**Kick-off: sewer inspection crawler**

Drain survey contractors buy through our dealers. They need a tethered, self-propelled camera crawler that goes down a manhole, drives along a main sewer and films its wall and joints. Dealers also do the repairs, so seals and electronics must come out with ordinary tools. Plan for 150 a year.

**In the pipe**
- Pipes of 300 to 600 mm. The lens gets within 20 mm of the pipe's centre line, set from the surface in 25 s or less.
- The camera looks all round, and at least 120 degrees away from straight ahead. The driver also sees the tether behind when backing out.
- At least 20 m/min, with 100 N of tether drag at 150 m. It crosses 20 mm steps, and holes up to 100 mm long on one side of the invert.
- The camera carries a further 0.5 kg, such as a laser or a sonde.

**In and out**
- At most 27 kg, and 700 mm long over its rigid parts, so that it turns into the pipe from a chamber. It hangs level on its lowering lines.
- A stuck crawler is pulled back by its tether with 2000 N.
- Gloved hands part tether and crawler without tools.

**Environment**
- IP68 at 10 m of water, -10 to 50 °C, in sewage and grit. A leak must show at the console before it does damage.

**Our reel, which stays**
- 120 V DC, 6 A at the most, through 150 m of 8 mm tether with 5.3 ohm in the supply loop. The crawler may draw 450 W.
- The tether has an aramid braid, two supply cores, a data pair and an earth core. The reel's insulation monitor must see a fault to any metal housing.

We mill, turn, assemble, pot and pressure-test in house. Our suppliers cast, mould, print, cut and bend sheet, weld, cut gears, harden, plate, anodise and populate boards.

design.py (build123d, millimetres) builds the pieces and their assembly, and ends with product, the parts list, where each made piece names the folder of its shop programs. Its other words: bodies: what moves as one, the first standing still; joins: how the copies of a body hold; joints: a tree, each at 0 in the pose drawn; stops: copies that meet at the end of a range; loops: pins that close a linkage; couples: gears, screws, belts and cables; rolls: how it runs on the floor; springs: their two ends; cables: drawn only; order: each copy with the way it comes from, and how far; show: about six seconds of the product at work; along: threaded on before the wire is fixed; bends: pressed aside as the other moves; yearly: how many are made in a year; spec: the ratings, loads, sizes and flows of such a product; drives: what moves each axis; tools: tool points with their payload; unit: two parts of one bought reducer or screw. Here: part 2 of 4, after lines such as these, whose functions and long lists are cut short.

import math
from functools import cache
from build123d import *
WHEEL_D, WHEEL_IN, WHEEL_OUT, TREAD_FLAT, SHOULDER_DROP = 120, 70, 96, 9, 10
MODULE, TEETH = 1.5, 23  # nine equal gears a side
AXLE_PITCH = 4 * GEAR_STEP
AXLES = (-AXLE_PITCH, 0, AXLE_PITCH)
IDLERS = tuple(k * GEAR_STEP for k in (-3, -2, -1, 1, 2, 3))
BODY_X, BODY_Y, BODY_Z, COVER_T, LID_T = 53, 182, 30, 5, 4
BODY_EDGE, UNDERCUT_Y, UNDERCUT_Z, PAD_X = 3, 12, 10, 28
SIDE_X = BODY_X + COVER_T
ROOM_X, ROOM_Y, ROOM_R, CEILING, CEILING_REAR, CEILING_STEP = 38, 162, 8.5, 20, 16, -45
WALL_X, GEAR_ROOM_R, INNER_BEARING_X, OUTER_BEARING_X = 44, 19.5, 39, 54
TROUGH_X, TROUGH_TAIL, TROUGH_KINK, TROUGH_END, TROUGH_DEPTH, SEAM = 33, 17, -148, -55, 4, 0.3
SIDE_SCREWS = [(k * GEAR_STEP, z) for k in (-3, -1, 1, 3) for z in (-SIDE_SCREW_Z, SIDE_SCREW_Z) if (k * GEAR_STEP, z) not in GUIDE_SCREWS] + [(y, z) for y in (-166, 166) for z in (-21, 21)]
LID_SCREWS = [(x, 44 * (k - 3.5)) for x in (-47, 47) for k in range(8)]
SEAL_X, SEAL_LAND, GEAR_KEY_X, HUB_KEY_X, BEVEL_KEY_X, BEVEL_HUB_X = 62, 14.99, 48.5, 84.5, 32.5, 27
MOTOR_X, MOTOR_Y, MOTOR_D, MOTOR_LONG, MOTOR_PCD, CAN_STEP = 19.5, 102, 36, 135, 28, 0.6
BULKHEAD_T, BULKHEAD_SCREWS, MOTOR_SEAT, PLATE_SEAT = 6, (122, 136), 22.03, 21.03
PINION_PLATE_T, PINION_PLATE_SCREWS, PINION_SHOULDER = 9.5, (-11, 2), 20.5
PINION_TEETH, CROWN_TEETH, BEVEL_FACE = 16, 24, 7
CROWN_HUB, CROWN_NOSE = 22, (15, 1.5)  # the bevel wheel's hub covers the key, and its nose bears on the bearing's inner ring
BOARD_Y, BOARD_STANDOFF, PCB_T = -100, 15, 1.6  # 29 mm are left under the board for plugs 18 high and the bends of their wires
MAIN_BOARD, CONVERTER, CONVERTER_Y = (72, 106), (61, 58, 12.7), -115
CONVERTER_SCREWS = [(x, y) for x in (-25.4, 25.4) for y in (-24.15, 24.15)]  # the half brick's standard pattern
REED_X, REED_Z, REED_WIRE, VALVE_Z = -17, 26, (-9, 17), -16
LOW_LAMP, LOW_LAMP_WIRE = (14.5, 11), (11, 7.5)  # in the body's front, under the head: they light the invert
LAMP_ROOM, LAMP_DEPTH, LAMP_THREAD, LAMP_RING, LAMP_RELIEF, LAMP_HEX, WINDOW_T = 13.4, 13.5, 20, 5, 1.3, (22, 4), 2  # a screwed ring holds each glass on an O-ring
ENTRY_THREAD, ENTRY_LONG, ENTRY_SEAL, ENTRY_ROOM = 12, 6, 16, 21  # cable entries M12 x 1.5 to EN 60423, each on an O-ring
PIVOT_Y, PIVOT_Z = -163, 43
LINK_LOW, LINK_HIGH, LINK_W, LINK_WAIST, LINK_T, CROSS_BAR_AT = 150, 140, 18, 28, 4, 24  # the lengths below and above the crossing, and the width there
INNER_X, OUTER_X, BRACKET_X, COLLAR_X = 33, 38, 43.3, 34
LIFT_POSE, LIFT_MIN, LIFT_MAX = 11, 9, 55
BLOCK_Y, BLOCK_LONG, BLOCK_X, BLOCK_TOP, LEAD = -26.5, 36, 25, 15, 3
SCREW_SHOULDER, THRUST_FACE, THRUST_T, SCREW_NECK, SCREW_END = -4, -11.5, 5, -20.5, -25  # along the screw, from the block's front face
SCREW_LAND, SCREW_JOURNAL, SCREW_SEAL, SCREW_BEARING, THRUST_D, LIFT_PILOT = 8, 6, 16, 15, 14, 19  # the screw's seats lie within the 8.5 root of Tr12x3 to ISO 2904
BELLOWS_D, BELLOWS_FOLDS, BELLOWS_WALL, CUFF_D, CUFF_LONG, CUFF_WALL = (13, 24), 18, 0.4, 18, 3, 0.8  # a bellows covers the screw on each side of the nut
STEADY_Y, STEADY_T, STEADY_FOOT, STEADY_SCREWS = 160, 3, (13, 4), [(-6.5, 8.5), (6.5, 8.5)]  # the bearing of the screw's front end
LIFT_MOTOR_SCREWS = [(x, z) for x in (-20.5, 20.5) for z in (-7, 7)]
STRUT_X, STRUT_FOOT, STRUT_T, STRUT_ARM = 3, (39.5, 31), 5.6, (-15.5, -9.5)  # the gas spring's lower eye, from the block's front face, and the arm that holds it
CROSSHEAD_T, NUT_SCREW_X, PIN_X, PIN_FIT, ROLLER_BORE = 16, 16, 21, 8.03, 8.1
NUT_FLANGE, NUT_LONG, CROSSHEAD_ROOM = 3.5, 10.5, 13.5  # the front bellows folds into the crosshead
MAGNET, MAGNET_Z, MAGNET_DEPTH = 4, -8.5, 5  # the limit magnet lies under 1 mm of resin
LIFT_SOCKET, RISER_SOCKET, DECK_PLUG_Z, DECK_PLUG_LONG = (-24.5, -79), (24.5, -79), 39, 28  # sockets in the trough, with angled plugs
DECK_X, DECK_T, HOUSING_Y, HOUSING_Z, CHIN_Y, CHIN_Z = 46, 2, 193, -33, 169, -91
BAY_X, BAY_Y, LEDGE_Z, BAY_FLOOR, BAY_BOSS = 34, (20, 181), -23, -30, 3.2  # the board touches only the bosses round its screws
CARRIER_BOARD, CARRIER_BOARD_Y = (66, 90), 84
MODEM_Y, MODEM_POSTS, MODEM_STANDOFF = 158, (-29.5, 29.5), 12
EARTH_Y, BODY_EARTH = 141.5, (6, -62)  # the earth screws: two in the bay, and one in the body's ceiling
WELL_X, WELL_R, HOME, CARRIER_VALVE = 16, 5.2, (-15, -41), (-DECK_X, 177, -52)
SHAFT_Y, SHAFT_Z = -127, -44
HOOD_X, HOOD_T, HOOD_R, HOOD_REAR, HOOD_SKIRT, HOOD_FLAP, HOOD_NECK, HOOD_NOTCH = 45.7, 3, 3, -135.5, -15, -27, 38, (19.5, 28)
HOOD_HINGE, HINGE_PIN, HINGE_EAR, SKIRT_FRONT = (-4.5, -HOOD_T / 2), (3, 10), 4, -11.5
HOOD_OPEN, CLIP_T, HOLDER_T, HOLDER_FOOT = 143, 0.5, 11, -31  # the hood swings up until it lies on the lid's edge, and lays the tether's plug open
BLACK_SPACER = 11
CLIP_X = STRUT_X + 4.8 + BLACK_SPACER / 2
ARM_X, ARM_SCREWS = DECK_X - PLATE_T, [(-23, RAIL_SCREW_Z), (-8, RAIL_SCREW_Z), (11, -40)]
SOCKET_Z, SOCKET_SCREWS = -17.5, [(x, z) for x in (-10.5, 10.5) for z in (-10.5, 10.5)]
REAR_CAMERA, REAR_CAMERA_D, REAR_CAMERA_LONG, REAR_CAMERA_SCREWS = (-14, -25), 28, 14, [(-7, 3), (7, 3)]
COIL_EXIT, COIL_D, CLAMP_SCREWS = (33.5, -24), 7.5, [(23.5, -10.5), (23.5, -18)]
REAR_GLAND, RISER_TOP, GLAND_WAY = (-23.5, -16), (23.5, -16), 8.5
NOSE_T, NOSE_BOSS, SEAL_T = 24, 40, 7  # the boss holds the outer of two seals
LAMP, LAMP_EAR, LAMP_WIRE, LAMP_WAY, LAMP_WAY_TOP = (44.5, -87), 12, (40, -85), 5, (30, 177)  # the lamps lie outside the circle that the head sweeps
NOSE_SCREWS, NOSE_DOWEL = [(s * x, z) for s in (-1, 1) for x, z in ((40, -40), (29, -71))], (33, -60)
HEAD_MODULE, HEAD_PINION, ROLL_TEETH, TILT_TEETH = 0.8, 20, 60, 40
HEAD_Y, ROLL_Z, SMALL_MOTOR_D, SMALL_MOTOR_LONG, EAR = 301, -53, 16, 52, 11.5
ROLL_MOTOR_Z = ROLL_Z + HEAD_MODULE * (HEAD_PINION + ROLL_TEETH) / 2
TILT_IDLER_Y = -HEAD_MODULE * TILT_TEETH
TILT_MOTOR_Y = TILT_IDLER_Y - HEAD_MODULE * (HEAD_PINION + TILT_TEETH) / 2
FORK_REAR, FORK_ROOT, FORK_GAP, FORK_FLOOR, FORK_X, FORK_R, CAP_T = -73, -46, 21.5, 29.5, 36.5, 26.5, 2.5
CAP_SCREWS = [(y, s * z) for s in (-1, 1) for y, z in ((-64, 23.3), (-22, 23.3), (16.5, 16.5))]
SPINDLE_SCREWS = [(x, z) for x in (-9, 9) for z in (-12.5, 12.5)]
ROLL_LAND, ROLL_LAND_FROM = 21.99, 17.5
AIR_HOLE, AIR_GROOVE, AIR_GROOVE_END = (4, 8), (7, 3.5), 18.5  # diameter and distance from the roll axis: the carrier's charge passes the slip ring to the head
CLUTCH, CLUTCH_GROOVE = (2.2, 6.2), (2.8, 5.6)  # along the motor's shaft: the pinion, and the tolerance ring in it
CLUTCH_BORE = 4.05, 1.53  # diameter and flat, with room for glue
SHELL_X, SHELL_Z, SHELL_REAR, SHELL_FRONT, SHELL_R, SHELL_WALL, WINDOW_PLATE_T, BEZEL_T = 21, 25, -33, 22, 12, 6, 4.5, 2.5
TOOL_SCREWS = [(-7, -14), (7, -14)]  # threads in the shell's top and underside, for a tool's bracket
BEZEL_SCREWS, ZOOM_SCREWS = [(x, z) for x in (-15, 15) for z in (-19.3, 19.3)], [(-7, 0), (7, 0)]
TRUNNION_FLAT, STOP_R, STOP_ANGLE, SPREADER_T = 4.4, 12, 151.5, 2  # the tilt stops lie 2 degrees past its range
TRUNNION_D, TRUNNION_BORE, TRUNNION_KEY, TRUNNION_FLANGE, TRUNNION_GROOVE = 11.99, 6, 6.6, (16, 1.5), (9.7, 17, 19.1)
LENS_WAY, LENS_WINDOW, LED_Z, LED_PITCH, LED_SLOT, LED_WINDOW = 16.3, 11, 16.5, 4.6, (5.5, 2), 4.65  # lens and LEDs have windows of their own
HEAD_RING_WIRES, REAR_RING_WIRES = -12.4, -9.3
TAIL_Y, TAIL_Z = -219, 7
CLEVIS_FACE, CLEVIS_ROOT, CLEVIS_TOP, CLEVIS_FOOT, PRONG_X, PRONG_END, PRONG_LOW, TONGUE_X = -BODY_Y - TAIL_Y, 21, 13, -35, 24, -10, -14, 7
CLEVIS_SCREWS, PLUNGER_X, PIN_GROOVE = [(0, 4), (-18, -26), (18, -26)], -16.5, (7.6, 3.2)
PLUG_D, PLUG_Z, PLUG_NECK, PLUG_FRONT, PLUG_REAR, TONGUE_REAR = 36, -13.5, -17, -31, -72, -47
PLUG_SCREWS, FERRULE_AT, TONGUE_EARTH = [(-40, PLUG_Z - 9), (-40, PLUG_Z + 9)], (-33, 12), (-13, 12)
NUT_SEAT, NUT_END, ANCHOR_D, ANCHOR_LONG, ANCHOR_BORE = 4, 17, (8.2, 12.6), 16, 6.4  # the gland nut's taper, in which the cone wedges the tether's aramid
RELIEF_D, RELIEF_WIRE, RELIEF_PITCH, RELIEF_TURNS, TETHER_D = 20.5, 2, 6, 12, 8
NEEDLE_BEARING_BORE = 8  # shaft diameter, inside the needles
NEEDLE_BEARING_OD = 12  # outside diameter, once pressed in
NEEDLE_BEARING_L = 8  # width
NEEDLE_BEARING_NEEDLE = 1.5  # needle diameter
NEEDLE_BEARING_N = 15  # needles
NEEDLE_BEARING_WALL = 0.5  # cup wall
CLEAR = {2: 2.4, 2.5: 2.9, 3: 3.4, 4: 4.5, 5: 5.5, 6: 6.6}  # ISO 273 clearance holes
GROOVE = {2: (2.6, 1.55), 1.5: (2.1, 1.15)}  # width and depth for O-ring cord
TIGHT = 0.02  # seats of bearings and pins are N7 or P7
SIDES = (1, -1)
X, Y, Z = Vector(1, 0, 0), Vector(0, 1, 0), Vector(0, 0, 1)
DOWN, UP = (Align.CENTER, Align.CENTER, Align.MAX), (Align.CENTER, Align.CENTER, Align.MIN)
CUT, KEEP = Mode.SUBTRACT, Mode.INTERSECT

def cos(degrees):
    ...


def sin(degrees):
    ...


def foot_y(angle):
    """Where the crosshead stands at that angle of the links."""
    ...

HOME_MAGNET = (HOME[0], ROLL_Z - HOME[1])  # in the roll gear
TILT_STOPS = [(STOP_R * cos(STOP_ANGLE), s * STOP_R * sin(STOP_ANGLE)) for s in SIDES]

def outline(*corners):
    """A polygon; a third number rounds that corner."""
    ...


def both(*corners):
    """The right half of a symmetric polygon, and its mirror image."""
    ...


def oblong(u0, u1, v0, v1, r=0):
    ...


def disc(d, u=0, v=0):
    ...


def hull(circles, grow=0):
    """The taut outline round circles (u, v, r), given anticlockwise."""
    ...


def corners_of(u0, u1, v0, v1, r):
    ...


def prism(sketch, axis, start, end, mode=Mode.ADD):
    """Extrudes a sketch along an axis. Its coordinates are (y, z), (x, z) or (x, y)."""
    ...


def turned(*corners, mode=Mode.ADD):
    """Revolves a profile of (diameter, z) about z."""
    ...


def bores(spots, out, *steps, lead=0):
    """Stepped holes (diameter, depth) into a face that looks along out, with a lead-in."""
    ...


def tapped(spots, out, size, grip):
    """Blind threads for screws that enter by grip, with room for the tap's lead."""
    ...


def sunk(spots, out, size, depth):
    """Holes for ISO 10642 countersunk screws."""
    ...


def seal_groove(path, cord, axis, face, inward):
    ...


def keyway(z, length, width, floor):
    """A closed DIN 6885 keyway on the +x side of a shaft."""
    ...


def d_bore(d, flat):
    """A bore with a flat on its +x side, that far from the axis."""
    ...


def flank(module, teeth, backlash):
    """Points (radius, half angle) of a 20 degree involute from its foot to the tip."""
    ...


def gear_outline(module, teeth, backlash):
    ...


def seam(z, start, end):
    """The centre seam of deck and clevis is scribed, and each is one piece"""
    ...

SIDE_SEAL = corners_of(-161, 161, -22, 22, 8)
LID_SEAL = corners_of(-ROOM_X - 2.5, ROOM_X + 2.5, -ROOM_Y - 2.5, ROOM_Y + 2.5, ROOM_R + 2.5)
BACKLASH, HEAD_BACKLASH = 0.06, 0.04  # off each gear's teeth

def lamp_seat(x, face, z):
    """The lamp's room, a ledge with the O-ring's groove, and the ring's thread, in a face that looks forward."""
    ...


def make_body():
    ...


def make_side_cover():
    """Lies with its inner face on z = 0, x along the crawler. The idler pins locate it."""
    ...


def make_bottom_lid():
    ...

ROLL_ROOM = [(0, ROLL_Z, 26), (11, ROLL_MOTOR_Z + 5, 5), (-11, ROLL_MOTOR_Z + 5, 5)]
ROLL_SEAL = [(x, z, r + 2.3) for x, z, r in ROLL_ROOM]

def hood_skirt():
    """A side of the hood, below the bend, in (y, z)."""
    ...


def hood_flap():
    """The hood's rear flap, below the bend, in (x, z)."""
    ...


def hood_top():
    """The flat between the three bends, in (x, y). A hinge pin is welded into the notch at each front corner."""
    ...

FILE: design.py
def make_hood():
    outer = HOOD_T + HOOD_R

    def bend(u, way):
        with BuildSketch(mode=Mode.PRIVATE) as quarter:
            with Locations((u, -outer)):
                Circle(outer)
                Circle(HOOD_R, mode=CUT)
            add(oblong(u, u + way * outer, -outer, 0), mode=KEEP)
        return quarter.sketch

    with BuildPart() as hood:
        prism(hood_top(), "z", -HOOD_T, 0)
        prism(bend(HOOD_REAR + outer, -1), "x", -HOOD_NECK, HOOD_NECK)
        prism(hood_flap(), "y", HOOD_REAR, HOOD_REAR + HOOD_T)
        for s in SIDES:
            prism(bend(s * (HOOD_X - outer), s), "y", SHAFT_Y - 9, SKIRT_FRONT)
            prism(hood_skirt(), "x", s * HOOD_X, s * (HOOD_X - HOOD_T))
        bores([(x, HOOD_REAR, z) for x, z in CLAMP_SCREWS], -Y, (CLEAR[3], HOOD_T))
        bores([(REAR_CAMERA[0] + x, HOOD_REAR, REAR_CAMERA[1] + z) for x, z in REAR_CAMERA_SCREWS], -Y, (CLEAR[2.5], HOOD_T))
        bores([(REAR_CAMERA[0], HOOD_REAR, REAR_CAMERA[1])], -Y, (5, HOOD_T))
    return hood.part


def make_cable_holder():
    """The coiled cable snaps in from below while the hood is ajar; the hood's clip hangs under it. z = 0 lies on the hood's flap; x and y are the carrier's x and z."""
    with BuildPart() as holder:
        prism(oblong(CLIP_X - BLACK_SPACER / 2, ARM_X - 1, HOLDER_FOOT, -6.5, 1), "z", -HOLDER_T, 0)
        bores([(*COIL_EXIT, 0)], Z, (COIL_D - 0.3, HOLDER_T))
        prism(oblong(COIL_EXIT[0] - 2.8, COIL_EXIT[0] + 2.8, HOLDER_FOOT, COIL_EXIT[1]), "z", -HOLDER_T, 0, CUT)
        bores([(x, z, 0) for x, z in CLAMP_SCREWS], Z, (3, HOLDER_T))
        tapped([(CLIP_X, HOLDER_FOOT, -HOLDER_T / 2)], -Y, 3, 7.5)
    return holder.part


def make_rear_camera_case():
    long = REAR_CAMERA_LONG
    with BuildPart() as case:
        turned((4, 0), (REAR_CAMERA_D, 0), (REAR_CAMERA_D, long - 0.6), (REAR_CAMERA_D - 1.2, long), (25.1, long), (25.1, long - 2), (23.4, long - 2), (23.4, 3), (4, 3))
        bores([(x, y, 3) for x, y in REAR_CAMERA_SCREWS], Z, (2.5, 3))
    return case.part


def make_nose():
    """Its rear face is y = 0; x and z are the carrier's. Two seals stand back to back in it, against the water and against the charge inside."""
    side, foot = LAMP[0] + LAMP_EAR, LAMP[1] - LAMP_EAR
    with BuildPart() as nose:
        prism(both((24, CHIN_Z, 8.5), (36, foot, 8), (side, foot, LAMP_EAR), (side, LAMP[1] + 7, 8), (DECK_X, LAMP[1] + 21, 8.5), (DECK_X, -14, 5), (24, -DECK_T - 0.2, 5)), "y", 0, NOSE_T)
        prism(disc(NOSE_BOSS, 0, ROLL_Z), "y", NOSE_T, NOSE_T + SEAL_T)
        prism(hull(ROLL_ROOM), "y", 0, 9, CUT)
        seal_groove(ROLL_SEAL, 1.5, "y", 0, 1)
        bores([(0, 9, ROLL_Z)], -Y, (32 - TIGHT, 7), (27, 8), lead=0.3)
        bores([(0, NOSE_T + SEAL_T, ROLL_Z)], Y, (32, 2 * SEAL_T), lead=0.5)
        tapped([(x, 0, z) for x, z in NOSE_SCREWS], -Y, 4, 6)
        for s in SIDES:
            lamp_seat(s * LAMP[0], NOSE_T, LAMP[1])
            bores([(s * LAMP_WIRE[0], 0, LAMP_WIRE[1])], -Y, (9, GROOVE[1.5][1]), (3, NOSE_T - LAMP_DEPTH))
        bores([(NOSE_DOWEL[0], 0, NOSE_DOWEL[1])], -Y, (3.02, 5), lead=0.3)
        prism(hull([(s * 0.4 - NOSE_DOWEL[0], NOSE_DOWEL[1], 1.52) for s in SIDES]), "y", 0, 4.5, CUT)
    return nose.part


# ================================================================ Head
ARM_ROOM = [(FORK_REAR + 10, -12.1, 5.5), (0, 0, 17.6), (FORK_REAR + 10, 12.1, 5.5)]
ARM_SEAL = [(y, z, r + 2) for y, z, r in ARM_ROOM]
ARM = [(FORK_REAR + 5, 5 - FORK_R, 5), (0, 0, FORK_R), (FORK_REAR + 5, FORK_R - 5, 5)]
SHELL_ROOM = corners_of(SHELL_WALL - SHELL_X, SHELL_X - SHELL_WALL, SHELL_WALL - SHELL_Z, SHELL_Z - SHELL_WALL, SHELL_R)
SHELL_SEAL = [(x, z, r + 1.9) for x, z, r in SHELL_ROOM]
SPINDLE_END = HEAD_Y + FORK_REAR - HOUSING_Y  # from the housing's front face


def make_spindle():
    """Along z from the housing's front face. The seal's land is hardened and ground, and wider than groove and keyway, which pass its lip."""
    end = SPINDLE_END
    with BuildPart() as spindle:
        turned((12.5, -7), (16.4, -7), (16.99, -6.7), (16.99, -2), (19, -2), (19.99, -1.5), (19.99, 0.7), (19, 0.7), (19, 2), (19.99, 2),
               (19.99, 16), (20.8, 16), (ROLL_LAND, ROLL_LAND_FROM), (ROLL_LAND, end - 3.5), (ROLL_LAND + 1, end - 3), (38, end - 3), (38, end),
               (15.97, end), (15.97, end + 1.9), (15.2, end + 2.3), (8, end + 2.3), (8, 17), (12.5, 17))
        sunk([(x, y, end - 3) for x, y in SPINDLE_SCREWS], -Z, 3, 3)
        keyway(5.5, 6, 3, 8.2)
        prism(disc(AIR_GROOVE[0], 0, AIR_GROOVE[1]), "z", -7, AIR_GROOVE_END, CUT)  # the slip ring is glued on the opposite side
    return spindle.part


def make_roll_gear():
    with BuildPart() as gear:
        prism(gear_outline(HEAD_MODULE, ROLL_TEETH, HEAD_BACKLASH), "z", 2.5, 8)
        turned((0, 2), (25, 2), (25, 8), (23.5, 8), (23.5, 9), (0, 9))
        bores([(0, 0, 9)], Z, (20.01, 7), lead=0.3)
        prism(oblong(0, 11.3, -1.5, 1.5), "z", 2, 9, CUT)
        bores([(*HOME_MAGNET, 8)], Z, (MAGNET, 5.5))
    return gear.part


def make_head_pinion():
    """Along z from the motor's face. It slips on its tolerance ring at 0.4 N m, when the head strikes something."""
    with BuildPart() as gear:
        prism(gear_outline(HEAD_MODULE, HEAD_PINION, HEAD_BACKLASH), "z", *CLUTCH)
        bores([(0, 0, CLUTCH[1])], Z, (10, CLUTCH[1] - CLUTCH[0]), lead=0.3)
    return gear.part


def make_clutch_hub():
    (start, end), (low, high) = CLUTCH, CLUTCH_GROOVE
    with BuildPart() as hub:
        turned((0, start), (9.96, start), (9.96, low), (9, low), (9, high), (9.96, high), (9.96, end), (12, end), (12, end + 0.5), (0, end + 0.5))
        prism(d_bore(*CLUTCH_BORE), "z", start, end + 0.5, CUT)
    return hub.part


def make_tilt_gear():
    """Along z from the floor of the arm's pocket, like the idler."""
    with BuildPart() as gear:
        prism(gear_outline(HEAD_MODULE, TILT_TEETH, HEAD_BACKLASH), "z", 2.5, 6.5)
        turned((0, 6.5), (14, 6.5), (14, 8.7), (0, 8.7))  # the side cap keeps it on by this hub
        prism(d_bore(10, TRUNNION_FLAT + 0.02).rotate(Axis.Z, 180), "z", 2.5, 8.7, CUT)
        bores([(STOP_R, 0, 6.5)], Z, (3 - TIGHT, 4))
    return gear.part


def make_tilt_idler():
    with BuildPart() as gear:
        prism(gear_outline(HEAD_MODULE, TILT_TEETH, HEAD_BACKLASH), "z", 2.5, 6.5)
        turned((0, 0.2), (9, 0.2), (9, 2.5), (0, 2.5))
        bores([(0, 0, 6.5)], Z, (4.05, 6.3))
    return gear.part


def make_motor_plate():
    with BuildPart() as plate:
        prism(oblong(-14.5, 14.5, -6, 6, 4), "z", 0, 2)
        bores([(0, 0, 2)], Z, (6.4, 2))
        sunk([(s * 6, 0, 2) for s in SIDES], Z, 2, 2)
        bores([(s * EAR, 0, 2) for s in SIDES], Z, (CLEAR[2.5], 2))
    return plate.part


def make_fork():
    with BuildPart() as fork:
        prism(hull(ARM), "x", -FORK_X, FORK_X)
        prism(outline((-FORK_GAP, FORK_R + 1), (-FORK_GAP, FORK_ROOT, 10.5), (FORK_GAP, FORK_ROOT, 10.5), (FORK_GAP, FORK_R + 1)), "z", -FORK_R, FORK_R, CUT)
        for s in SIDES:
            prism(hull(ARM_ROOM), "x", s * FORK_X, s * FORK_FLOOR, CUT)
            seal_groove(ARM_SEAL, 1.5, "x", s * FORK_X, -s)
            bores([(s * FORK_FLOOR, 0, 0)], s * X, (18 - TIGHT, 5), (14.6, 7.1), (12.2, FORK_FLOOR - FORK_GAP), lead=0.3)
            tapped([(s * FORK_X, y, z) for y, z in CAP_SCREWS], s * X, 2.5, 3.5)
            tapped([(FORK_FLOOR, TILT_MOTOR_Y, s * EAR)], X, 2.5, 4)
        bores([(FORK_FLOOR, TILT_MOTOR_Y, 0)], X, (SMALL_MOTOR_D + 0.05, FORK_FLOOR - 4), lead=0.3)
        bores([(-FORK_FLOOR, TILT_MOTOR_Y - 2, 0)], -X, (20.5, FORK_FLOOR + 4))  # room for the wires beside the motor
        bores([(FORK_FLOOR, TILT_IDLER_Y, 0)], X, (4 - TIGHT, 5.5))
        bores([(FORK_FLOOR, y, z) for y, z in TILT_STOPS], X, (3 - TIGHT, 4.4))
        bores([(0, FORK_REAR, 0)], -Y, (19.6, GROOVE[1.5][1]), (16, 2.5), (7.5, 8))
        tapped([(x, FORK_REAR, z) for x, z in SPINDLE_SCREWS], -Y, 3, 5)
    return fork.part


def make_side_cap():
    """Its inner face is z = 0; x is the head's y."""
    with BuildPart() as cap:
        prism(hull(ARM), "z", 0, CAP_T)
        turned((0, CAP_T), (36, CAP_T), (36, CAP_T + 1), (0, CAP_T + 1))
        bores([(0, 0, 0)], -Z, (30, 2))  # the wires turn into the trunnion here
        sunk([(y, z, CAP_T) for y, z in CAP_SCREWS], Z, 2.5, CAP_T)
    return cap.part


def make_trunnion():
    """Along z from the head's centre plane. It goes in from inside the shell, with an O-ring in its round seat. A flat keys its flange to a step in the shell, another its gear."""
    d, wall, (flange, high), (root, low, top) = TRUNNION_D, SHELL_X - SHELL_WALL, TRUNNION_FLANGE, TRUNNION_GROOVE
    with BuildPart() as pin:
        turned((TRUNNION_BORE, wall - high), (flange, wall - high), (flange, wall - 0.3), (flange - 0.6, wall), (d, wall), (d, low), (root, low), (root, top), (d, top),
               (d, FORK_FLOOR), (11.5, FORK_FLOOR), (11.5, FORK_FLOOR + 1.1), (d, FORK_FLOOR + 1.1), (d, FORK_FLOOR + 2), (11.4, FORK_FLOOR + 2.5),
               (9.98, FORK_FLOOR + 2.5), (9.98, FORK_X - 1.3), (9.4, FORK_X - 1), (TRUNNION_BORE, FORK_X - 1))
        for flat, start, end in ((TRUNNION_KEY, wall - high, wall), (TRUNNION_FLAT, FORK_FLOOR + 2.5, FORK_X)):
            prism(oblong(-flange, -flat, -flange, flange), "z", start, end, CUT)
    return pin.part


def make_seal_washer():
    """The inner wall of the trunnion's O-ring groove; it touches only the bearing's outer ring."""
    with BuildPart() as washer:
        turned((12.2, 0), (17.9, 0), (17.9, 1), (15.4, 1), (15.4, 0.7), (12.2, 0.7))
    return washer.part


def make_camera_shell():
    with BuildPart() as shell:
        prism(oblong(-SHELL_X, SHELL_X, -SHELL_Z, SHELL_Z, SHELL_R), "y", SHELL_REAR, SHELL_FRONT)
        prism(outline((SHELL_REAR, -SHELL_Z, SHELL_R), (SHELL_FRONT, -SHELL_Z), (SHELL_FRONT, SHELL_Z), (SHELL_REAR, SHELL_Z, SHELL_R)), "x", -SHELL_X, SHELL_X, KEEP)
        prism(oblong(-13, 13, -16, 16, 6.5), "y", SHELL_FRONT, SHELL_REAR + 4, CUT)
        prism(hull(SHELL_ROOM), "y", SHELL_FRONT, -TRUNNION_KEY - 0.02, CUT)  # its floor is the step that keys the trunnions
        seal_groove(SHELL_SEAL, 1.5, "y", SHELL_FRONT, -1)
        tapped([(x, SHELL_FRONT, z) for x, z in BEZEL_SCREWS], Y, 2.5, 5)
        bores([(x, SHELL_REAR, z) for x, z in ZOOM_SCREWS], -Y, (CLEAR[2.5], 4))
        for s in SIDES:
            bores([(s * (SHELL_X - SHELL_WALL), 0, 0)], -s * X, (12, SHELL_WALL), lead=0.5)
            tapped([(x, y, s * SHELL_Z) for x, y in TOOL_SCREWS], s * Z, 3, 5)
    return shell.part


def make_spreader():
    """Slides into the shell with thermal paste, and leads the LEDs' heat to its walls."""
    with BuildPart() as plate:
        prism(hull(SHELL_ROOM, -0.05), "z", 0, SPREADER_T)
        bores([(0, 0, SPREADER_T)], Z, (LENS_WAY, SPREADER_T))
        prism(oblong(-20, HEAD_RING_WIRES + 2, -3.6, 3.6, 2.2), "z", 0, SPREADER_T, CUT)
    return plate.part


def led_slot(r, side=0):
    """The ends of an oblong round the upper (1) or lower (-1) row of LEDs."""
    return [(s * LED_SLOT[0], side * LED_Z, r) for s in SIDES]


def make_window_plate():
    """The lens barrel passes through it, and it stands between the three panes, so the LEDs' light has no way to the lens."""
    top, ledge, (width, depth) = WINDOW_PLATE_T, WINDOW_PLATE_T - WINDOW_T - 0.05, GROOVE[1.5]
    seat = 2 * LENS_WINDOW + 0.1
    with BuildPart() as plate:
        prism(oblong(-SHELL_X, SHELL_X, -SHELL_Z, SHELL_Z, SHELL_R), "z", 0, top)
        turned((0, 0), (LENS_WAY, 0), (LENS_WAY, ledge), (seat - 2 * width, ledge), (seat - 2 * width, ledge - depth), (seat, ledge - depth), (seat, top), (0, top), mode=CUT)
        for s in SIDES:
            prism(hull(led_slot(LED_SLOT[1], s)), "z", 0, top, CUT)
            prism(hull(led_slot(LED_WINDOW + 0.05, s)), "z", ledge, top, CUT)
            seal_groove(led_slot(LED_WINDOW - 1, s), 1.5, "z", ledge, -1)
        bores([(x, y, top) for x, y in BEZEL_SCREWS], Z, (2.7, top))
    return plate.part


def make_bezel():
    """Clamps the three panes on their O-rings, and the window plate on the shell's; the water presses them the same way."""
    with BuildPart() as bezel:
        prism(oblong(-SHELL_X, SHELL_X, -SHELL_Z, SHELL_Z, SHELL_R), "z", 0, BEZEL_T)
        bores([(0, 0, BEZEL_T)], Z, (2 * LENS_WINDOW - 3, BEZEL_T), lead=1.5)
        for s in SIDES:
            prism(hull(led_slot(LED_WINDOW - 1.15, s)), "z", 0, BEZEL_T, CUT)
        sunk([(x, y, BEZEL_T) for x, y in BEZEL_SCREWS], Z, 2.5, BEZEL_T)
    return bezel.part


# ================================================================ Tail
def make_clevis():
    tab, gap = CLEVIS_TOP + 9, TONGUE_X + 0.3
    with BuildPart() as clevis:
        prism(oblong(-PAD_X, PAD_X, CLEVIS_FOOT, CLEVIS_TOP), "y", CLEVIS_ROOT, CLEVIS_FACE)
        prism(outline((CLEVIS_ROOT, CLEVIS_TOP), (CLEVIS_FACE, CLEVIS_TOP), (CLEVIS_FACE, tab), (CLEVIS_ROOT + 2, tab), (CLEVIS_ROOT, tab - 2)), "x", -14, 14)
        seam(tab, CLEVIS_ROOT, CLEVIS_FACE)
        for s in SIDES:
            prism(outline((CLEVIS_ROOT, PRONG_LOW), (CLEVIS_ROOT, CLEVIS_TOP), (PRONG_END + 2, CLEVIS_TOP), (PRONG_END, CLEVIS_TOP - 2), (PRONG_END, PRONG_LOW + 4), (PRONG_END + 4, PRONG_LOW)), "x", s * gap, s * PRONG_X)
        bores([(PRONG_X, 0, 0)], X, (12, 2 * PRONG_X), lead=0.5)
        bores([(x, CLEVIS_ROOT, z) for x, z in CLEVIS_SCREWS], -Y, (11, 7), (CLEAR[6], CLEVIS_FACE - CLEVIS_ROOT))
        bores([(PLUNGER_X, 0, CLEVIS_TOP)], Z, (6, CLEVIS_TOP - 3))
    return clevis.part


def tongue_half():
    """The right half, in (y, z) on its inner face, which is z = 0."""
    with BuildPart() as half:
        prism(outline((CLEVIS_ROOT, -8), (19, 7), (-19, CLEVIS_ROOT), (TONGUE_REAR + 5, CLEVIS_ROOT), (TONGUE_REAR, CLEVIS_ROOT - 5), (TONGUE_REAR, -28), (-28, -28), (-8, PRONG_LOW, 6), (CLEVIS_ROOT, PRONG_LOW)), "z", 0, TONGUE_X)
        prism(outline((TONGUE_REAR - 1, PLUG_Z - 4.5), (-23, PLUG_Z - 4.5, 10), (-23, 18, 5), (-39, 18, 5), (-39, 5, 4), (-33, 1, 3), (-33, PLUG_Z + 4.5, 3), (TONGUE_REAR - 1, PLUG_Z + 4.5)), "z", 0, 4.5, CUT)
        bores([(0, 0, TONGUE_X)], Z, (12, TONGUE_X), lead=0.3)
        bores([(y, z, TONGUE_X) for y, z in PLUG_SCREWS], Z, (4.1, TONGUE_X))
    return half.part


def make_right_tongue():
    with BuildPart() as half:
        add(tongue_half())
        bores([(*FERRULE_AT, TONGUE_X)], Z, (10, 2.5))
        prism(hull([(TONGUE_EARTH[0] + y, TONGUE_EARTH[1], 3.6) for y in (-11, 0)]), "z", 0, 4.5, CUT)  # room for the earth lug on the left half
    return half.part


def make_left_tongue():
    with BuildPart() as half:
        add(mirror(tongue_half(), Plane.XY, mode=Mode.PRIVATE))
        tapped([(*TONGUE_EARTH, 0)], Z, 3, 4)
    return half.part

def make_cross_pin():
    """Along z from the centre plane. The plunger drops into its groove; with the knob lifted it draws out, and frees the tether."""
    root, (low, high) = PIN_GROOVE[0], (PLUNGER_X + s * PIN_GROOVE[1] / 2 for s in (-1, 1))
    with BuildPart() as pin:
        turned((0, -PRONG_X), (10, -PRONG_X), (11.95, 2 - PRONG_X), (11.95, low), (root, low), (root, high), (11.95, high), (11.95, PRONG_X), (15, PRONG_X), (15, PRONG_X + 2), (11, PRONG_X + 4), (11, PRONG_X + 9),
               (18, PRONG_X + 11), (18, PRONG_X + 14), (17, PRONG_X + 14.5), (0, PRONG_X + 14.5))  # a waisted knob for gloves
    return pin.part


def make_connector_shell():
    """Along z from its mouth toward the crawler; y is up."""
    long, front, slot = PLUG_NECK - PLUG_REAR, PLUG_FRONT - PLUG_REAR, TONGUE_REAR - PLUG_REAR
    with BuildPart() as shell:
        turned((30, 0), (PLUG_D - 2, 0), (PLUG_D, 1), (PLUG_D, front - 1), (PLUG_D - 2, front), (28, front), (28, long - 1), (26, long), (8.5, long), (8.5, 22), (18.5, 22), (18.5, 15), (20, 15), (20, NUT_SEAT), (28, NUT_SEAT), (28, 1))
        prism(oblong(-TONGUE_X, TONGUE_X, slot, long), "y", -PLUG_D / 2, PLUG_D / 2, CUT)
        spots = [(z - PLUG_Z, y - PLUG_REAR) for y, z in PLUG_SCREWS]
        bores([(PLUG_D / 2, *spot) for spot in spots], X, (7.5, PLUG_D / 2 - 11), (4.1, PLUG_D / 2))
        bores([(-TONGUE_X, *spot) for spot in spots], X, (4, PLUG_D / 2))
    return shell.part


def make_gland_nut():
    """Along z from its shoulder. Two turns of the spring sit on the spigot and the sleeve inside it, both in epoxy. A tubular peg spanner passes over the spring."""
    seat, (narrow, wide) = RELIEF_D - RELIEF_WIRE - 0.1, ANCHOR_D
    with BuildPart() as nut:
        turned((narrow, -3), (12, -3), (12, -7.5), (13, -8), (16, -8), (16, -16), (seat - 1, -16), (seat, -15), (seat, -3), (27.5, -3), (27.5, 0), (17.6, 0), (17.6, 3), (20, 3), (20, 8), (17.6, 9.2),
               (17.6, NUT_END - 0.5), (16.6, NUT_END), (wide, NUT_END), (narrow, NUT_END - ANCHOR_LONG))
        for angle in range(0, 360, 90):
            prism(hull([(r * cos(angle), r * sin(angle), 2) for r in (13.5, 16)]), "z", -3, 0, CUT)
    return nut.part


def make_anchor_cone():
    """The cores pass through it and the aramid lies round it, so the pull draws it tighter into the nut."""
    narrow, wide = (d - 0.05 for d in ANCHOR_D)
    with BuildPart() as cone:
        turned((ANCHOR_BORE, NUT_END - ANCHOR_LONG), (narrow, NUT_END - ANCHOR_LONG), (wide, NUT_END), (ANCHOR_BORE, NUT_END))
    return cone.part


def make_relief_spring():
    with BuildPart() as spring:
        with BuildLine():
            coil = Helix(RELIEF_PITCH, RELIEF_PITCH * RELIEF_TURNS, RELIEF_D / 2)
        with BuildSketch(Plane(coil @ 0, z_dir=coil % 0)):
            Circle(RELIEF_WIRE / 2)
        sweep(is_frenet=True)
    return spring.part


# ================================================================ Bought parts
def ring(bore, outside, long, start=0):
    with BuildPart() as part:
        turned((bore, start), (outside, start), (outside, start + long), (bore, start + long))
    return part.part


def dowel(d, long):
    with BuildPart() as pin:
        turned((0, 0), (0.85 * d, 0), (d, 0.4), (d, long - 0.4), (0.85 * d, long), (0, long))
    return pin.part


def block(wide, long, high, holes=(), d=3.2):
    with BuildPart() as part:
        prism(oblong(-wide / 2, wide / 2, -long / 2, long / 2, min(wide, long) / 12), "z", 0, high)
        if holes:
            bores([(x, y, high) for x, y in holes], Z, (d, high))
    return part.part


def screw(standard, size, long):
    """Socket screws: cap (ISO4762), button (ISO7380) and countersunk (ISO10642)."""
    key = {2: 1.5, 2.5: 2, 3: 2.5, 4: 3, 5: 4, 6: 5}[size] * (1 if standard == "ISO4762" else 0.8)
    cap = {2: 3.8, 2.5: 4.5, 3: 5.5, 4: 7, 5: 8.5, 6: 10}[size]
    head = {"ISO4762": [(size, 0), (cap, 0), (cap, 0.9 * size), (0.9 * cap, size)],
            "ISO7380": [(size, 0), (1.9 * size, 0), (1.9 * size, 0.1 * size), (1.5 * size, 0.38 * size), (size, 0.55 * size)],
            "ISO10642": [(size, -0.62 * size), (2.24 * size, 0)]}[standard]
    with BuildPart() as part:
        turned((0, -long), (0.8 * size, -long), (size, 0.1 * size - long), *head, (0, head[-1][1]))
        with BuildSketch(Plane.XY.offset(head[-1][1])):
            RegularPolygon(key / 2, 6, major_radius=False)
        extrude(amount=-0.45 * size, mode=CUT)
    return part.part


def shoulder_screw(d, long, size, thread):
    with BuildPart() as part:
        turned((0, -thread), (size, -thread), (size, 0), (d - 0.03, 0), (d - 0.03, long), (d + 4.5, long), (d + 4.5, long + 4), (d + 3.5, long + 4.5), (0, long + 4.5))
        with BuildSketch(Plane.XY.offset(long + 4.5)):
            RegularPolygon(d / 4, 6, major_radius=False)
        extrude(amount=-3, mode=CUT)
    return part.part


def hexagon(flats, high, bore):
    with BuildPart() as part:
        with BuildSketch():
            RegularPolygon(flats / 2, 6, major_radius=False)
            Circle(bore / 2, mode=CUT)
        extrude(amount=high)
    return part.part


def standoff(long):
    with BuildPart() as part:
        add(hexagon(5.5, long, 3))
        turned((0, 7), (3, 7), (3, long + 6), (0, long + 6))
    return part.part


def make_hood_clip():
    """Round the x axis, with its back up. Its legs are drawn 0.25 into the spacer that they grip."""
    back = HOLDER_FOOT - SHAFT_Z
    leg = [(4.2, back - CLIP_T / 2), (4.2, 7.3), (7.6, 1.3), (6.5, -2.8), (8.5, -6.5)]
    with BuildPart() as clip:
        with BuildSketch(Plane.YZ):
            with BuildLine():
                FilletPolyline(*[(-y, z) for y, z in leg[::-1]], *leg, radius=1.25)
                offset(amount=CLIP_T / 2)
            make_face()
        extrude(amount=5, both=True)
        bores([(0, 0, back)], Z, (3.2, CLIP_T))
    return clip.part


def make_tolerance_ring():
    """A split ring of spring strip, drawn over the crests of its waves"""
    with BuildPart() as part:
        add(ring(8.98, 10.03, CLUTCH_GROOVE[1] - CLUTCH_GROOVE[0] - 0.2, CLUTCH_GROOVE[0] + 0.1))
        prism(oblong(0, 6, -0.25, 0.25), "z", *CLUTCH, CUT)
    return part.part


def make_oblong_window():
    with BuildPart() as window:
        prism(hull(led_slot(LED_WINDOW)), "z", 0, WINDOW_T)
    return window.part


def make_earth_lug():
    """Its barrel points to +x."""
    with BuildPart() as lug:
        prism(hull([(0, 0, 3), (6, 0, 1.2)]), "z", 0, 0.8)
        prism(disc(3.2, 0, 1.7), "x", 5, 10)
        bores([(10, 0, 1.7)], X, (2, 5))
        bores([(0, 0, 0.8)], Z, (3.2, 0.8))
    return lug.part


def make_label():
    with BuildPart() as label:
        Box(69, 32, 0.2, align=UP)
    return label.part


def make_modem():
    with BuildPart() as modem:
        add(block(66, 30, PCB_T, [(x, 0) for x in MODEM_POSTS]))
        prism(oblong(-22, 22, -13, 13, 1), "z", PCB_T, 8)
    return modem.part


def bearing(bore, outside, wide):
    """Inner and outer ring of a sealed ball bearing."""
    split = bore + 0.32 * (outside - bore)
    with BuildPart() as outer:
        turned((split + 0.1, 0.3), (outside - 2.6, 0.3), (outside - 2.6, 0), (outside - 0.6, 0), (outside, 0.3), (outside, wide - 0.3), (outside - 0.6, wide), (outside - 2.6, wide), (outside - 2.6, wide - 0.3), (split + 0.1, wide - 0.3))
    with BuildPart() as inner:
        turned((bore, 0.3), (bore + 0.6, 0), (split, 0), (split, wide), (bore + 0.6, wide), (bore, wide - 0.3))
    return inner.part, outer.part


def angular_bearing(bore, outside, wide):
    """Inner and outer ring of an angular contact ball bearing. The outer ring's thick face, at z = 0, takes the thrust and lies on the housing's shoulder."""
    inner, plain = bearing(bore, outside, wide)
    with BuildPart() as outer:
        add(plain)
        bores([(0, 0, wide)], Z, (outside - 1.6, 1))  # the relieved side
    return inner, outer.part


def make_needle_bearing_cup():
    with BuildPart() as cup:
        Cylinder(NEEDLE_BEARING_OD / 2, NEEDLE_BEARING_L)
        fillet(cup.edges().filter_by(GeomType.CIRCLE), 0.8 * NEEDLE_BEARING_WALL)  # drawn and rolled over
        Cylinder(NEEDLE_BEARING_OD / 2 - NEEDLE_BEARING_WALL, NEEDLE_BEARING_L - 2 * NEEDLE_BEARING_WALL, mode=Mode.SUBTRACT)
        Cylinder(NEEDLE_BEARING_BORE / 2 + 0.2 * NEEDLE_BEARING_NEEDLE, NEEDLE_BEARING_L, mode=Mode.SUBTRACT)  # the lips keep the cage in
    return Pos(0, 0, NEEDLE_BEARING_L / 2) * cup.part


def make_needle_bearing_needles():
    middle, room = (NEEDLE_BEARING_BORE + NEEDLE_BEARING_NEEDLE) / 2, NEEDLE_BEARING_L - 2 * NEEDLE_BEARING_WALL
    with BuildPart() as needles:
        Cylinder(middle + 0.25 * NEEDLE_BEARING_NEEDLE, room - 0.2)  # the cage
        Cylinder(middle - 0.2 * NEEDLE_BEARING_NEEDLE, room, mode=Mode.SUBTRACT)
        with PolarLocations(middle, NEEDLE_BEARING_N):
            Cylinder(NEEDLE_BEARING_NEEDLE / 2 - 0.01, room - 0.4 * NEEDLE_BEARING_NEEDLE - 0.6)
    return Pos(0, 0, NEEDLE_BEARING_L / 2) * needles.part


def lip_seal(d, outside):
    """Its open side, with the lip, is +z."""
    with BuildPart() as seal:
        turned((d + 3, 0), (outside - 0.8, 0), (outside + 0.2, 0.7), (outside + 0.2, 7), (outside - 3, 7), (outside - 3, 2), (d + 4, 2), (d + 4.4, 6.5), (d + 3, 6.5), (d - 0.4, 5), (d + 2.8, 2))
    return seal.part


def o_ring(bore, cord):
    with BuildPart() as part:
        Torus((bore + cord) / 2, cord / 2)
    return part.part


def cord_ring(path, cord):
    """An O-ring as it lies in a shaped groove, whose mouth is z = 0."""
    line = hull(path).face().outer_wire().moved(Pos(0, 0, cord / 2 - GROOVE[cord][1]))
    with BuildPart() as part:
        with BuildSketch(Plane(line @ 0, z_dir=line % 0)):
            Circle(cord / 2)
        sweep(path=line)
    return part.part


def circlip(groove, wide, thick):
    with BuildPart() as clip:
        with BuildSketch():
            with Locations((0, 0.2 * wide)):
                Circle(groove / 2 + 0.8 * wide)
            with Locations((0, -groove / 2 - 0.6)):
                RectangleRounded(8, 4, 1)
            Circle(groove / 2, mode=CUT)
            Rectangle(2.5, groove, align=(Align.CENTER, Align.MAX), mode=CUT)
        extrude(amount=thick)
    return clip.part


def parallel_key(wide, long, square_end=False):
    with BuildPart() as key:
        prism(hull([(0, s * (long - wide) / 2, wide / 2) for s in (-1, 1)]), "x", 0, wide)
        if square_end:
            prism(oblong(-wide / 2, wide / 2, -long / 2, 0), "x", 0, wide)
    return key.part


def make_pivot_bush():
    with BuildPart() as bush:
        turned((8.05, -LINK_T), (9.5, -LINK_T), (10.08, 0.5 - LINK_T), (10.08, 0), (15, 0), (15, 0.9), (8.05, 0.9))
    return bush.part


def bevel_gear(teeth, mate, hub, front, back, bore):
    """A straight bevel gear whose apex is the origin and whose back looks to -z; a tooth lies on +x."""
    cone, heel = math.degrees(math.atan2(teeth, mate)), MODULE * math.hypot(teeth, mate) / 2
    toe, virtual = 1 - BEVEL_FACE / heel, teeth / cos(cone)
    along, out = Vector(sin(cone), 0, -cos(cone)), Vector(cos(cone), 0, sin(cone))
    side = [(r * cos(half) - MODULE * virtual / 2, r * sin(half)) for r, half in flank(MODULE, virtual, 0.1)]
    sections = []
    for size in (1, toe):
        with BuildSketch(Plane(along * heel * size, x_dir=out, z_dir=along), mode=Mode.PRIVATE) as tooth:
            with BuildLine():
                right, left = ([(h * size, s * w * size) for h, w in side] for s in SIDES)
                ThreePointArc(*right)
                ThreePointArc(*left)
                Line(right[2], left[2])
                Polyline(right[0], (-2 * MODULE * size, right[0][1]), (-2 * MODULE * size, left[0][1]), left[0])
            make_face()
        sections.append(tooth.sketch)
    rim = lambda size, drop: (2 * (p := (along * heel - out * drop * MODULE) * size).X, p.Z)
    with BuildPart() as gear:
        turned((bore, -front), (rim(toe - 0.01, 2.2)[0], -front), rim(toe - 0.01, 1.25), rim(1.01, 1.25), rim(1.01, 2.6), (hub, rim(1.01, 2.6)[1]), (hub, -back), (bore, -back))
        with PolarLocations(0, teeth):
            add(loft(sections, ruled=True, mode=Mode.PRIVATE))
    return gear.part


def make_bevel_wheel():
    back, (nose, long) = INNER_BEARING_X - MOTOR_X, CROWN_NOSE
    with BuildPart() as wheel:
        add(bevel_gear(CROWN_TEETH, PINION_TEETH, CROWN_HUB, BEVEL_HUB_X - MOTOR_X, back - long, 12))
        add(ring(12, nose, long, -back))
        prism(oblong(0, 7.8, -2, 2), "z", -20, 0, CUT)
    return wheel.part


def make_bevel_pinion():
    """Its m5 hub is pressed into its own bearing, which takes the tooth force and the thrust; the motor's flatted shaft slides in."""
    with BuildPart() as pinion:
        add(bevel_gear(PINION_TEETH, CROWN_TEETH, 17.012, 13.5, 29, 6))
        add(ring(12, 19.6, 1, -PINION_SHOULDER))
        prism(d_bore(8.02, 3.01), "z", -29, 0, CUT)
    return pinion.part


def motor_shaft(d, flat, long, start):
    with BuildPart() as part:
        turned((0, -5), (d, -5), (d, long - 0.3), (d - 0.6, long), (0, long))
        prism(oblong(flat - d / 2, d, -d, d), "z", start, long, CUT)
    return part.part


def gear_motor(d, gearbox, long, boss, shaft_d, holes, size):
    """Gearbox, motor and encoder cap behind the face z = 0."""
    cap = 0.1 * long
    with BuildPart() as motor:
        turned((0, -long), (0.9 * d, -long), (0.9 * d, cap - long), (d - CAN_STEP, cap - long), (d - CAN_STEP, -gearbox), (d, -gearbox), (d, 0), (boss[0], 0), boss, (shaft_d + 0.1, boss[1]), (shaft_d + 0.1, -5.1), (0, -5.1))
        if holes:
            bores([(x, y, 0) for x, y in holes], Z, (size, 2.5 * size))
    return motor.part


def make_lift_motor():
    with BuildPart() as motor:
        add(gear_motor(32, 30, 70, (LIFT_PILOT - 0.05, 1.5), 6, (), 0))
        prism(oblong(-BLOCK_X, BLOCK_X, -11, 11, 3), "z", -3, 0)
        bores([(0, 0, 0)], Z, (6.1, 5.1))
        bores([(x, y, 0) for x, y in LIFT_MOTOR_SCREWS], Z, (CLEAR[3], 3))
    return motor.part


def make_lead_screw():
    """Along z from the block's front face. Its ends are turned to below the thread's root, for seal, bearings, lock nut and clutch. A key in its front end winds the lift by hand."""
    land, journal, end, tip = SCREW_LAND, SCREW_JOURNAL, STEADY_Y - 2 * CUFF_LONG - BLOCK_Y, STEADY_Y + STEADY_T - BLOCK_Y
    with BuildPart() as part:
        turned((0, SCREW_END), (4, SCREW_END), (4, SCREW_NECK), (journal, SCREW_NECK), (journal, SCREW_SHOULDER), (land - 0.5, SCREW_SHOULDER), (land, SCREW_SHOULDER + 0.8),
               (land, CUFF_LONG + 2), (12, CUFF_LONG + 4), (12, end - 2), (land, end), (land, tip - 0.5), (land - 1, tip), (0, tip))
        prism(oblong(1.5, 2, -2, 2), "z", SCREW_END, SCREW_NECK, CUT)
        with BuildSketch(Plane.XY.offset(tip)):
            RegularPolygon(2, 6, major_radius=False)
        extrude(amount=-4, mode=CUT)
    return part.part


def make_lead_nut():
    """Each end is a spigot for a bellows; a small hole lets the air pass from one to the other."""
    front, rear = NUT_LONG + CUFF_LONG, -NUT_FLANGE - CUFF_LONG
    with BuildPart() as nut:
        prism(hull([(-NUT_SCREW_X, 0, 4), (0, 0, 11), (NUT_SCREW_X, 0, 4), (0, 0, 11)]), "z", -NUT_FLANGE, 0)
        prism(disc(CUFF_D), "z", rear, front)
        bores([(0, 0, front)], Z, (12.1, front - rear))
        bores([(0, -7.5, front)], Z, (1.2, front - rear))
        bores([(s * NUT_SCREW_X, 0, 0) for s in SIDES], Z, (CLEAR[3], NUT_FLANGE))
    return nut.part


def bellows(long):
    """Along z from 0, with a cuff at each end."""
    (inner, outer), step, cuff = BELLOWS_D, (long - 2 * CUFF_LONG - 2 * BELLOWS_WALL) / (2 * BELLOWS_FOLDS), CUFF_D + 2 * CUFF_WALL
    wall = (outer - inner) * BELLOWS_WALL / (BELLOWS_WALL + step)  # on the diameter
    folds = [(inner + wall if k % 2 else outer, CUFF_LONG + BELLOWS_WALL + k * step) for k in range(2 * BELLOWS_FOLDS + 1)]
    end = [(CUFF_D, CUFF_LONG + BELLOWS_WALL), (CUFF_D, 0), (cuff, 0), (cuff, CUFF_LONG), (outer, CUFF_LONG)]
    with BuildPart() as part:
        turned(*end, *folds, *[(d, long - z) for d, z in end[::-1]], *[(d - wall, z) for d, z in folds[::-1]])
    return part.part


def strut_half(eye, *profile):
    """Half a gas spring along z, with its eye about x."""
    with BuildPart() as half:
        prism(hull([(0, 0, eye / 2 + 3), (0, 15, 3.5)]), "x", -STRUT_T / 2, STRUT_T / 2)
        turned(*profile)
        bores([(STRUT_T / 2, 0, 0)], X, (eye + 0.1, STRUT_T))
    return half.part


def make_strut_tube():
    return strut_half(8, (0, 15), (13, 15), (15, 17), (15, 146.5), (6.1, 146.5), (6.1, 20), (0, 20))


def make_strut_rod():
    return strut_half(6, (0, 10), (6, 10), (6, 140), (0, 140))


def entry(bore, *above):
    """The threaded tail, collar and hexagon of a socket or gland, with the profile of what stands on them."""
    with BuildPart() as part:
        with Locations((0, 0, 1.5)):
            add(hexagon(14, 4, 8))
        turned((bore, -ENTRY_LONG), (ENTRY_THREAD, -ENTRY_LONG), (ENTRY_THREAD, 0), (18, 0), (18, 1.5), (12, 1.5), *above)
    return part.part


def make_deck_socket():
    """Screwed down on its O-ring. Its insert is then turned and locked so that the angled plug points along the crawler, clear of the links."""
    return entry(0, (12, 15), (8.2, 15), (8.2, 7), (0, 7))


def make_deck_plug():
    """Screwed on its socket; the cable leaves along +y."""
    with BuildPart() as plug:
        turned((0, 7.5), (8.1, 7.5), (8.1, 15), (12, 15), (12, 8), (14.5, 8), (14.5, 20), (12, 21), (12, DECK_PLUG_Z + 5), (9, DECK_PLUG_Z + 6.5), (0, DECK_PLUG_Z + 6.5))
        with Locations(Plane((0, 0, DECK_PLUG_Z), z_dir=Y)):
            Cone(5, 4, DECK_PLUG_LONG, align=UP)
    return plug.part


def cable_gland(d):
    """Tightened on a cable of that diameter."""
    with BuildPart() as gland:
        add(entry(d, (12, 8), (13.6, 8), (13.6, 16), (10, 19), (d, 19)))
        with Locations((0, 0, 8)):
            add(hexagon(14, 6, 8))
    return gland.part


def make_fill_valve():
    with BuildPart() as valve:
        add(hexagon(13, 4, 3))
        turned((3, -9), (8, -9), (8, 4), (9.5, 4), (9.5, 11), (8, 12), (0, 12), (0, 8), (3, 8))
    return valve.part


def make_plunger_body():
    with BuildPart() as part:
        add(hexagon(8, 3.5, 3.05))
        turned((3.05, -6.5), (6, -6.5), (6, 5), (3.05, 5))
    return part.part


def make_plunger_knob():
    with BuildPart() as part:
        turned((0, -9), (2.4, -9), (3, -8.5), (3, 5), (8.5, 5), (8, 12), (13, 14), (13, 16.5), (9, 17.5), (0, 17.5))
    return part.part


def make_socket():
    """Flanged socket with its plug screwed on, facing +z. The tether is plugged in here, by hand."""
    with BuildPart() as socket:
        prism(oblong(-14, 14, -14, 14, 3), "z", 0, 3)
        turned((0, -8), (11.95, -8), (11.95, 3), (18, 3), (18, 6), (21, 6), (21, 16), (17, 17), (17, 28), (12, 34), (0, 34))
        bores([(0, 0, 34)], Z, (COIL_D + 0.1, 30), (5, 42))
        bores([(x, y, 3) for x, y in SOCKET_SCREWS], Z, (3.2, 3))
    return socket.part


def make_converter():
    wide, long, high = CONVERTER
    with BuildPart() as brick:
        add(block(wide, long, high, CONVERTER_SCREWS))
        with Locations(*[(1.1 * x, 1.1 * y, 3) for x, y in CONVERTER_SCREWS]):
            Box(12, 12, high, align=UP, mode=CUT)
    return brick.part


def make_grommet():
    with BuildPart() as grommet:
        turned((1.3, 0), (3.2, 0), (3.2, BULKHEAD_T), (4.5, BULKHEAD_T), (4.5, BULKHEAD_T + 1), (1.3, BULKHEAD_T + 1))
    return grommet.part


def make_ferrule():
    with BuildPart() as ferrule:
        turned((COIL_D + 0.1, -2.5), (9.95, -2.5), (9.95, 0), (12.5, 0), (12.5, 2), (10, 3.5), (COIL_D + 0.1, 3.5))
    return ferrule.part


def make_lamp():
    with BuildPart() as lamp:
        turned((0, 0), (13, 0), (13, 1.6), (9, 1.6), (9, 2.5), (12.5, 6), (0, 6))
    return lamp.part


def make_zoom_camera():
    with BuildPart() as camera:
        prism(oblong(-12, 12, -14, 14, 3), "z", 0, 46)
        turned((0, 46), (16, 46), (16, 53), (14, 53), (13, 52), (0, 52.6))
        bores([(x, y, 0) for x, y in ZOOM_SCREWS], -Z, (2.5, 5.5))
    return camera.part


def make_rear_camera():
    with BuildPart() as camera:
        turned((0, 0), (10.8, 0), (10.8, 2), (15, 2), (15, 4.5), (10.8, 4.5), (10.8, 8.5), (7, 8.5), (6, 7.8), (0, 8.4))
    return camera.part


def make_slip_ring_body():
    with BuildPart() as part:
        turned((5.05, 0), (12.47, 0), (12.47, 20), (0, 20), (0, 4), (5.05, 4))
    return part.part


SLEEVE_PATH = [(0, PLUG_REAR - 4, PLUG_Z), (0, -140, PLUG_Z), (8, -185, -27), (23, -233, -41), (41, -284, -52)]


def make_sleeve():
    with BuildPart() as sleeve:
        with BuildLine() as path:
            Line(*SLEEVE_PATH[:2])
            Spline(*SLEEVE_PATH[1:], tangents=(-Y, (0.35, -1, -0.15)))
        with BuildSketch(Plane(SLEEVE_PATH[0], z_dir=-Y)):
            Circle(7.97)
            Circle(5.5, mode=CUT)
        sweep(path=path.wire())
    return sleeve.part


# ================================================================ Places
def on(frame, point, out, x_dir=None):
    """A place in a frame, with its z along out."""
    return frame * Plane(point, x_dir=x_dir, z_dir=out).location


def at(frame, *point):
    return tuple(round(v, 4) for v in (frame * Pos(*point)).position)


CHASSIS = Pos(0, 0, WHEEL_D / 2)
RISE, FALL = Vector(0, cos(LIFT_POSE), sin(LIFT_POSE)), Vector(0, -cos(LIFT_POSE), sin(LIFT_POSE))
PIVOT = CHASSIS * Pos(0, PIVOT_Y, PIVOT_Z)
CROSSING, CROSS_BAR, TOP_ROLLER = (PIVOT * Pos(RISE * along) for along in (LINK_LOW, CROSS_BAR_AT, LINK_LOW + LINK_HIGH))
FOOT = CHASSIS * Pos(0, foot_y(LIFT_POSE), PIVOT_Z)
TOP_PIVOT = CROSSING * Pos(FALL * LINK_HIGH)
CARRIER = TOP_PIVOT * Pos(0, -SHAFT_Y, -SHAFT_Z)
NOSE, HEAD = CARRIER * Pos(0, HOUSING_Y, 0), CARRIER * Pos(0, HEAD_Y, ROLL_Z)
BLOCK = CHASSIS * Pos(0, BLOCK_Y, PIVOT_Z)
STRUT_EYE = BLOCK * Pos(0, *STRUT_FOOT)
STRUT = (STRUT_EYE.position - TOP_PIVOT.position).normalized()
STRUT_LINE = on(TOP_PIVOT, (STRUT_X, 0, 0), STRUT, X)
TAIL = CHASSIS * Pos(0, TAIL_Y, TAIL_Z)
STATIONS = [(s, y) for s in SIDES for y in AXLES]
WHEELS = [on(CHASSIS, (0, y, 0), s * X, Y) for s, y in STATIONS]
IDLER_PLACES = [on(CHASSIS, (0, y, 0), s * X, Y) for s in SIDES for y in IDLERS]
MOTORS = [on(CHASSIS, (s * MOTOR_X, MOTOR_Y, 0), Y, X) for s in SIDES]
APEXES = [on(CHASSIS, (s * MOTOR_X, AXLE_PITCH, 0), Y, s * X) * Rot(0, 0, 180 / PINION_TEETH) for s in SIDES]
OUTER_LINKS = [on(PIVOT, (x, 0, 0), X, RISE) for x in (OUTER_X, -OUTER_X - LINK_T)]
INNER_LINKS = [on(FOOT, (x, 0, 0), X, FALL) for x in (INNER_X, -INNER_X - LINK_T)]
SCREW_LINE, ROLL_LINE, PLUG_LINE = on(BLOCK, (0, 0, 0), Y, Z), on(NOSE, (0, 0, ROLL_Z), Y, X), on(TAIL, (0, PLUG_REAR, PLUG_Z), Y, -X)
SMALL_MOTORS = [on(NOSE, (0, 0, ROLL_MOTOR_Z), Y, X), on(HEAD, (FORK_FLOOR, TILT_MOTOR_Y, 0), X, Z)]
SMALL_SHAFTS = [SMALL_MOTORS[0] * Rot(0, 0, 180 / HEAD_PINION), SMALL_MOTORS[1]]
TRUNNIONS = [on(HEAD, (0, 0, 0), s * X, Y) for s in SIDES]
LED_SEAT = on(HEAD, (0, SHELL_REAR + 50, 0), Y, X)
REAR_EYE = on(CARRIER, (REAR_CAMERA[0], HOOD_REAR, REAR_CAMERA[1]), -Y, X)
BOARD_Z = CEILING_REAR - BOARD_STANDOFF
VALVES = [on(CHASSIS, (0, BODY_Y, VALVE_Z), Y), on(CARRIER, CARRIER_VALVE, -X, Y)]
DECK_SOCKETS = [on(CHASSIS, (*spot, BODY_Z - TROUGH_DEPTH), Z, s * X) for s, spot in zip(SIDES, (RISER_SOCKET, LIFT_SOCKET))]
GLANDS = [on(CARRIER, (x, 0, z), -Y, Z) for x, z in (RISER_TOP, REAR_GLAND)]
LIFT_CLUTCH, LEAD_NUT, STEADY = SCREW_LINE * Pos(0, 0, SCREW_END - CLUTCH[0]), on(FOOT, (0, -CROSSHEAD_T / 2, 0), Y, X), CHASSIS * Pos(0, STEADY_Y, PIVOT_Z)
CUFFS = [SCREW_LINE, on(LEAD_NUT, (0, 0, -NUT_FLANGE), -Z), on(LEAD_NUT, (0, 0, NUT_LONG), Z), on(STEADY, (0, 0, 0), -Y)]
CLIP, PANES = TOP_PIVOT * Pos(CLIP_X, 0, 0), on(HEAD, (0, SHELL_FRONT + WINDOW_PLATE_T - WINDOW_T, 0), Y, X)
LAMPS = [on(NOSE, (s * LAMP[0], NOSE_T, LAMP[1]), Y) for s in SIDES] + [on(CHASSIS, (s * LOW_LAMP[0], BODY_Y, LOW_LAMP[1]), Y) for s in SIDES]
MAIN_PCB, CARRIER_PCB = on(CHASSIS, (0, BOARD_Y, BOARD_Z), -Z, -X), CARRIER * Pos(0, CARRIER_BOARD_Y, LEDGE_Z)
EARTHS = [on(CARRIER, (x, EARTH_Y, LEDGE_Z), Z, -x * X) for x in MODEM_POSTS] + [on(CHASSIS, (*BODY_EARTH, CEILING_REAR), -Z, X), on(TAIL, (0, *TONGUE_EARTH), X, -Y)]


def up(z):
    return Pos(0, 0, z)


if __name__ == "__main__":
    cap, flat, button = (cache(lambda size, long, standard=standard: screw(standard, size, long)) for standard in ("ISO4762", "ISO10642", "ISO7380"))
    b6801, b6902, b6803, b6804, b6701 = (bearing(*size) for size in ((12, 21, 5), (15, 28, 7), (17, 26, 5), (20, 32, 7), (12, 18, 4)))
    b719 = angular_bearing(SCREW_JOURNAL, SCREW_BEARING, 5)

    def copies(piece, places):
        return [place * piece for place in places]

    assembly = Compound(children=[
        CHASSIS * make_body(),  # Body-1
        *copies(make_side_cover(), [on(CHASSIS, (s * BODY_X, 0, 0), s * X, s * Y) for s in SIDES]),  # Side cover
        *copies(cord_ring(SIDE_SEAL, 2), [on(CHASSIS, (s * BODY_X, 0, 0), -s * X, Y) for s in SIDES]),  # Side cover O-ring
        *copies(cap(4, 12), [on(CHASSIS, (s * SIDE_X, y, z), s * X) for s in SIDES for y, z in SIDE_SCREWS]),  # Side cover screw
        CHASSIS * up(-BODY_Z) * make_bottom_lid(),  # Bottom lid-1
        CHASSIS * up(-BODY_Z) * cord_ring(LID_SEAL, 2),  # Bottom lid O-ring-1
        *copies(flat(4, 10), [on(CHASSIS, (x, y, -BODY_Z - LID_T), -Z) for x, y in LID_SCREWS]),  # Bottom lid screw
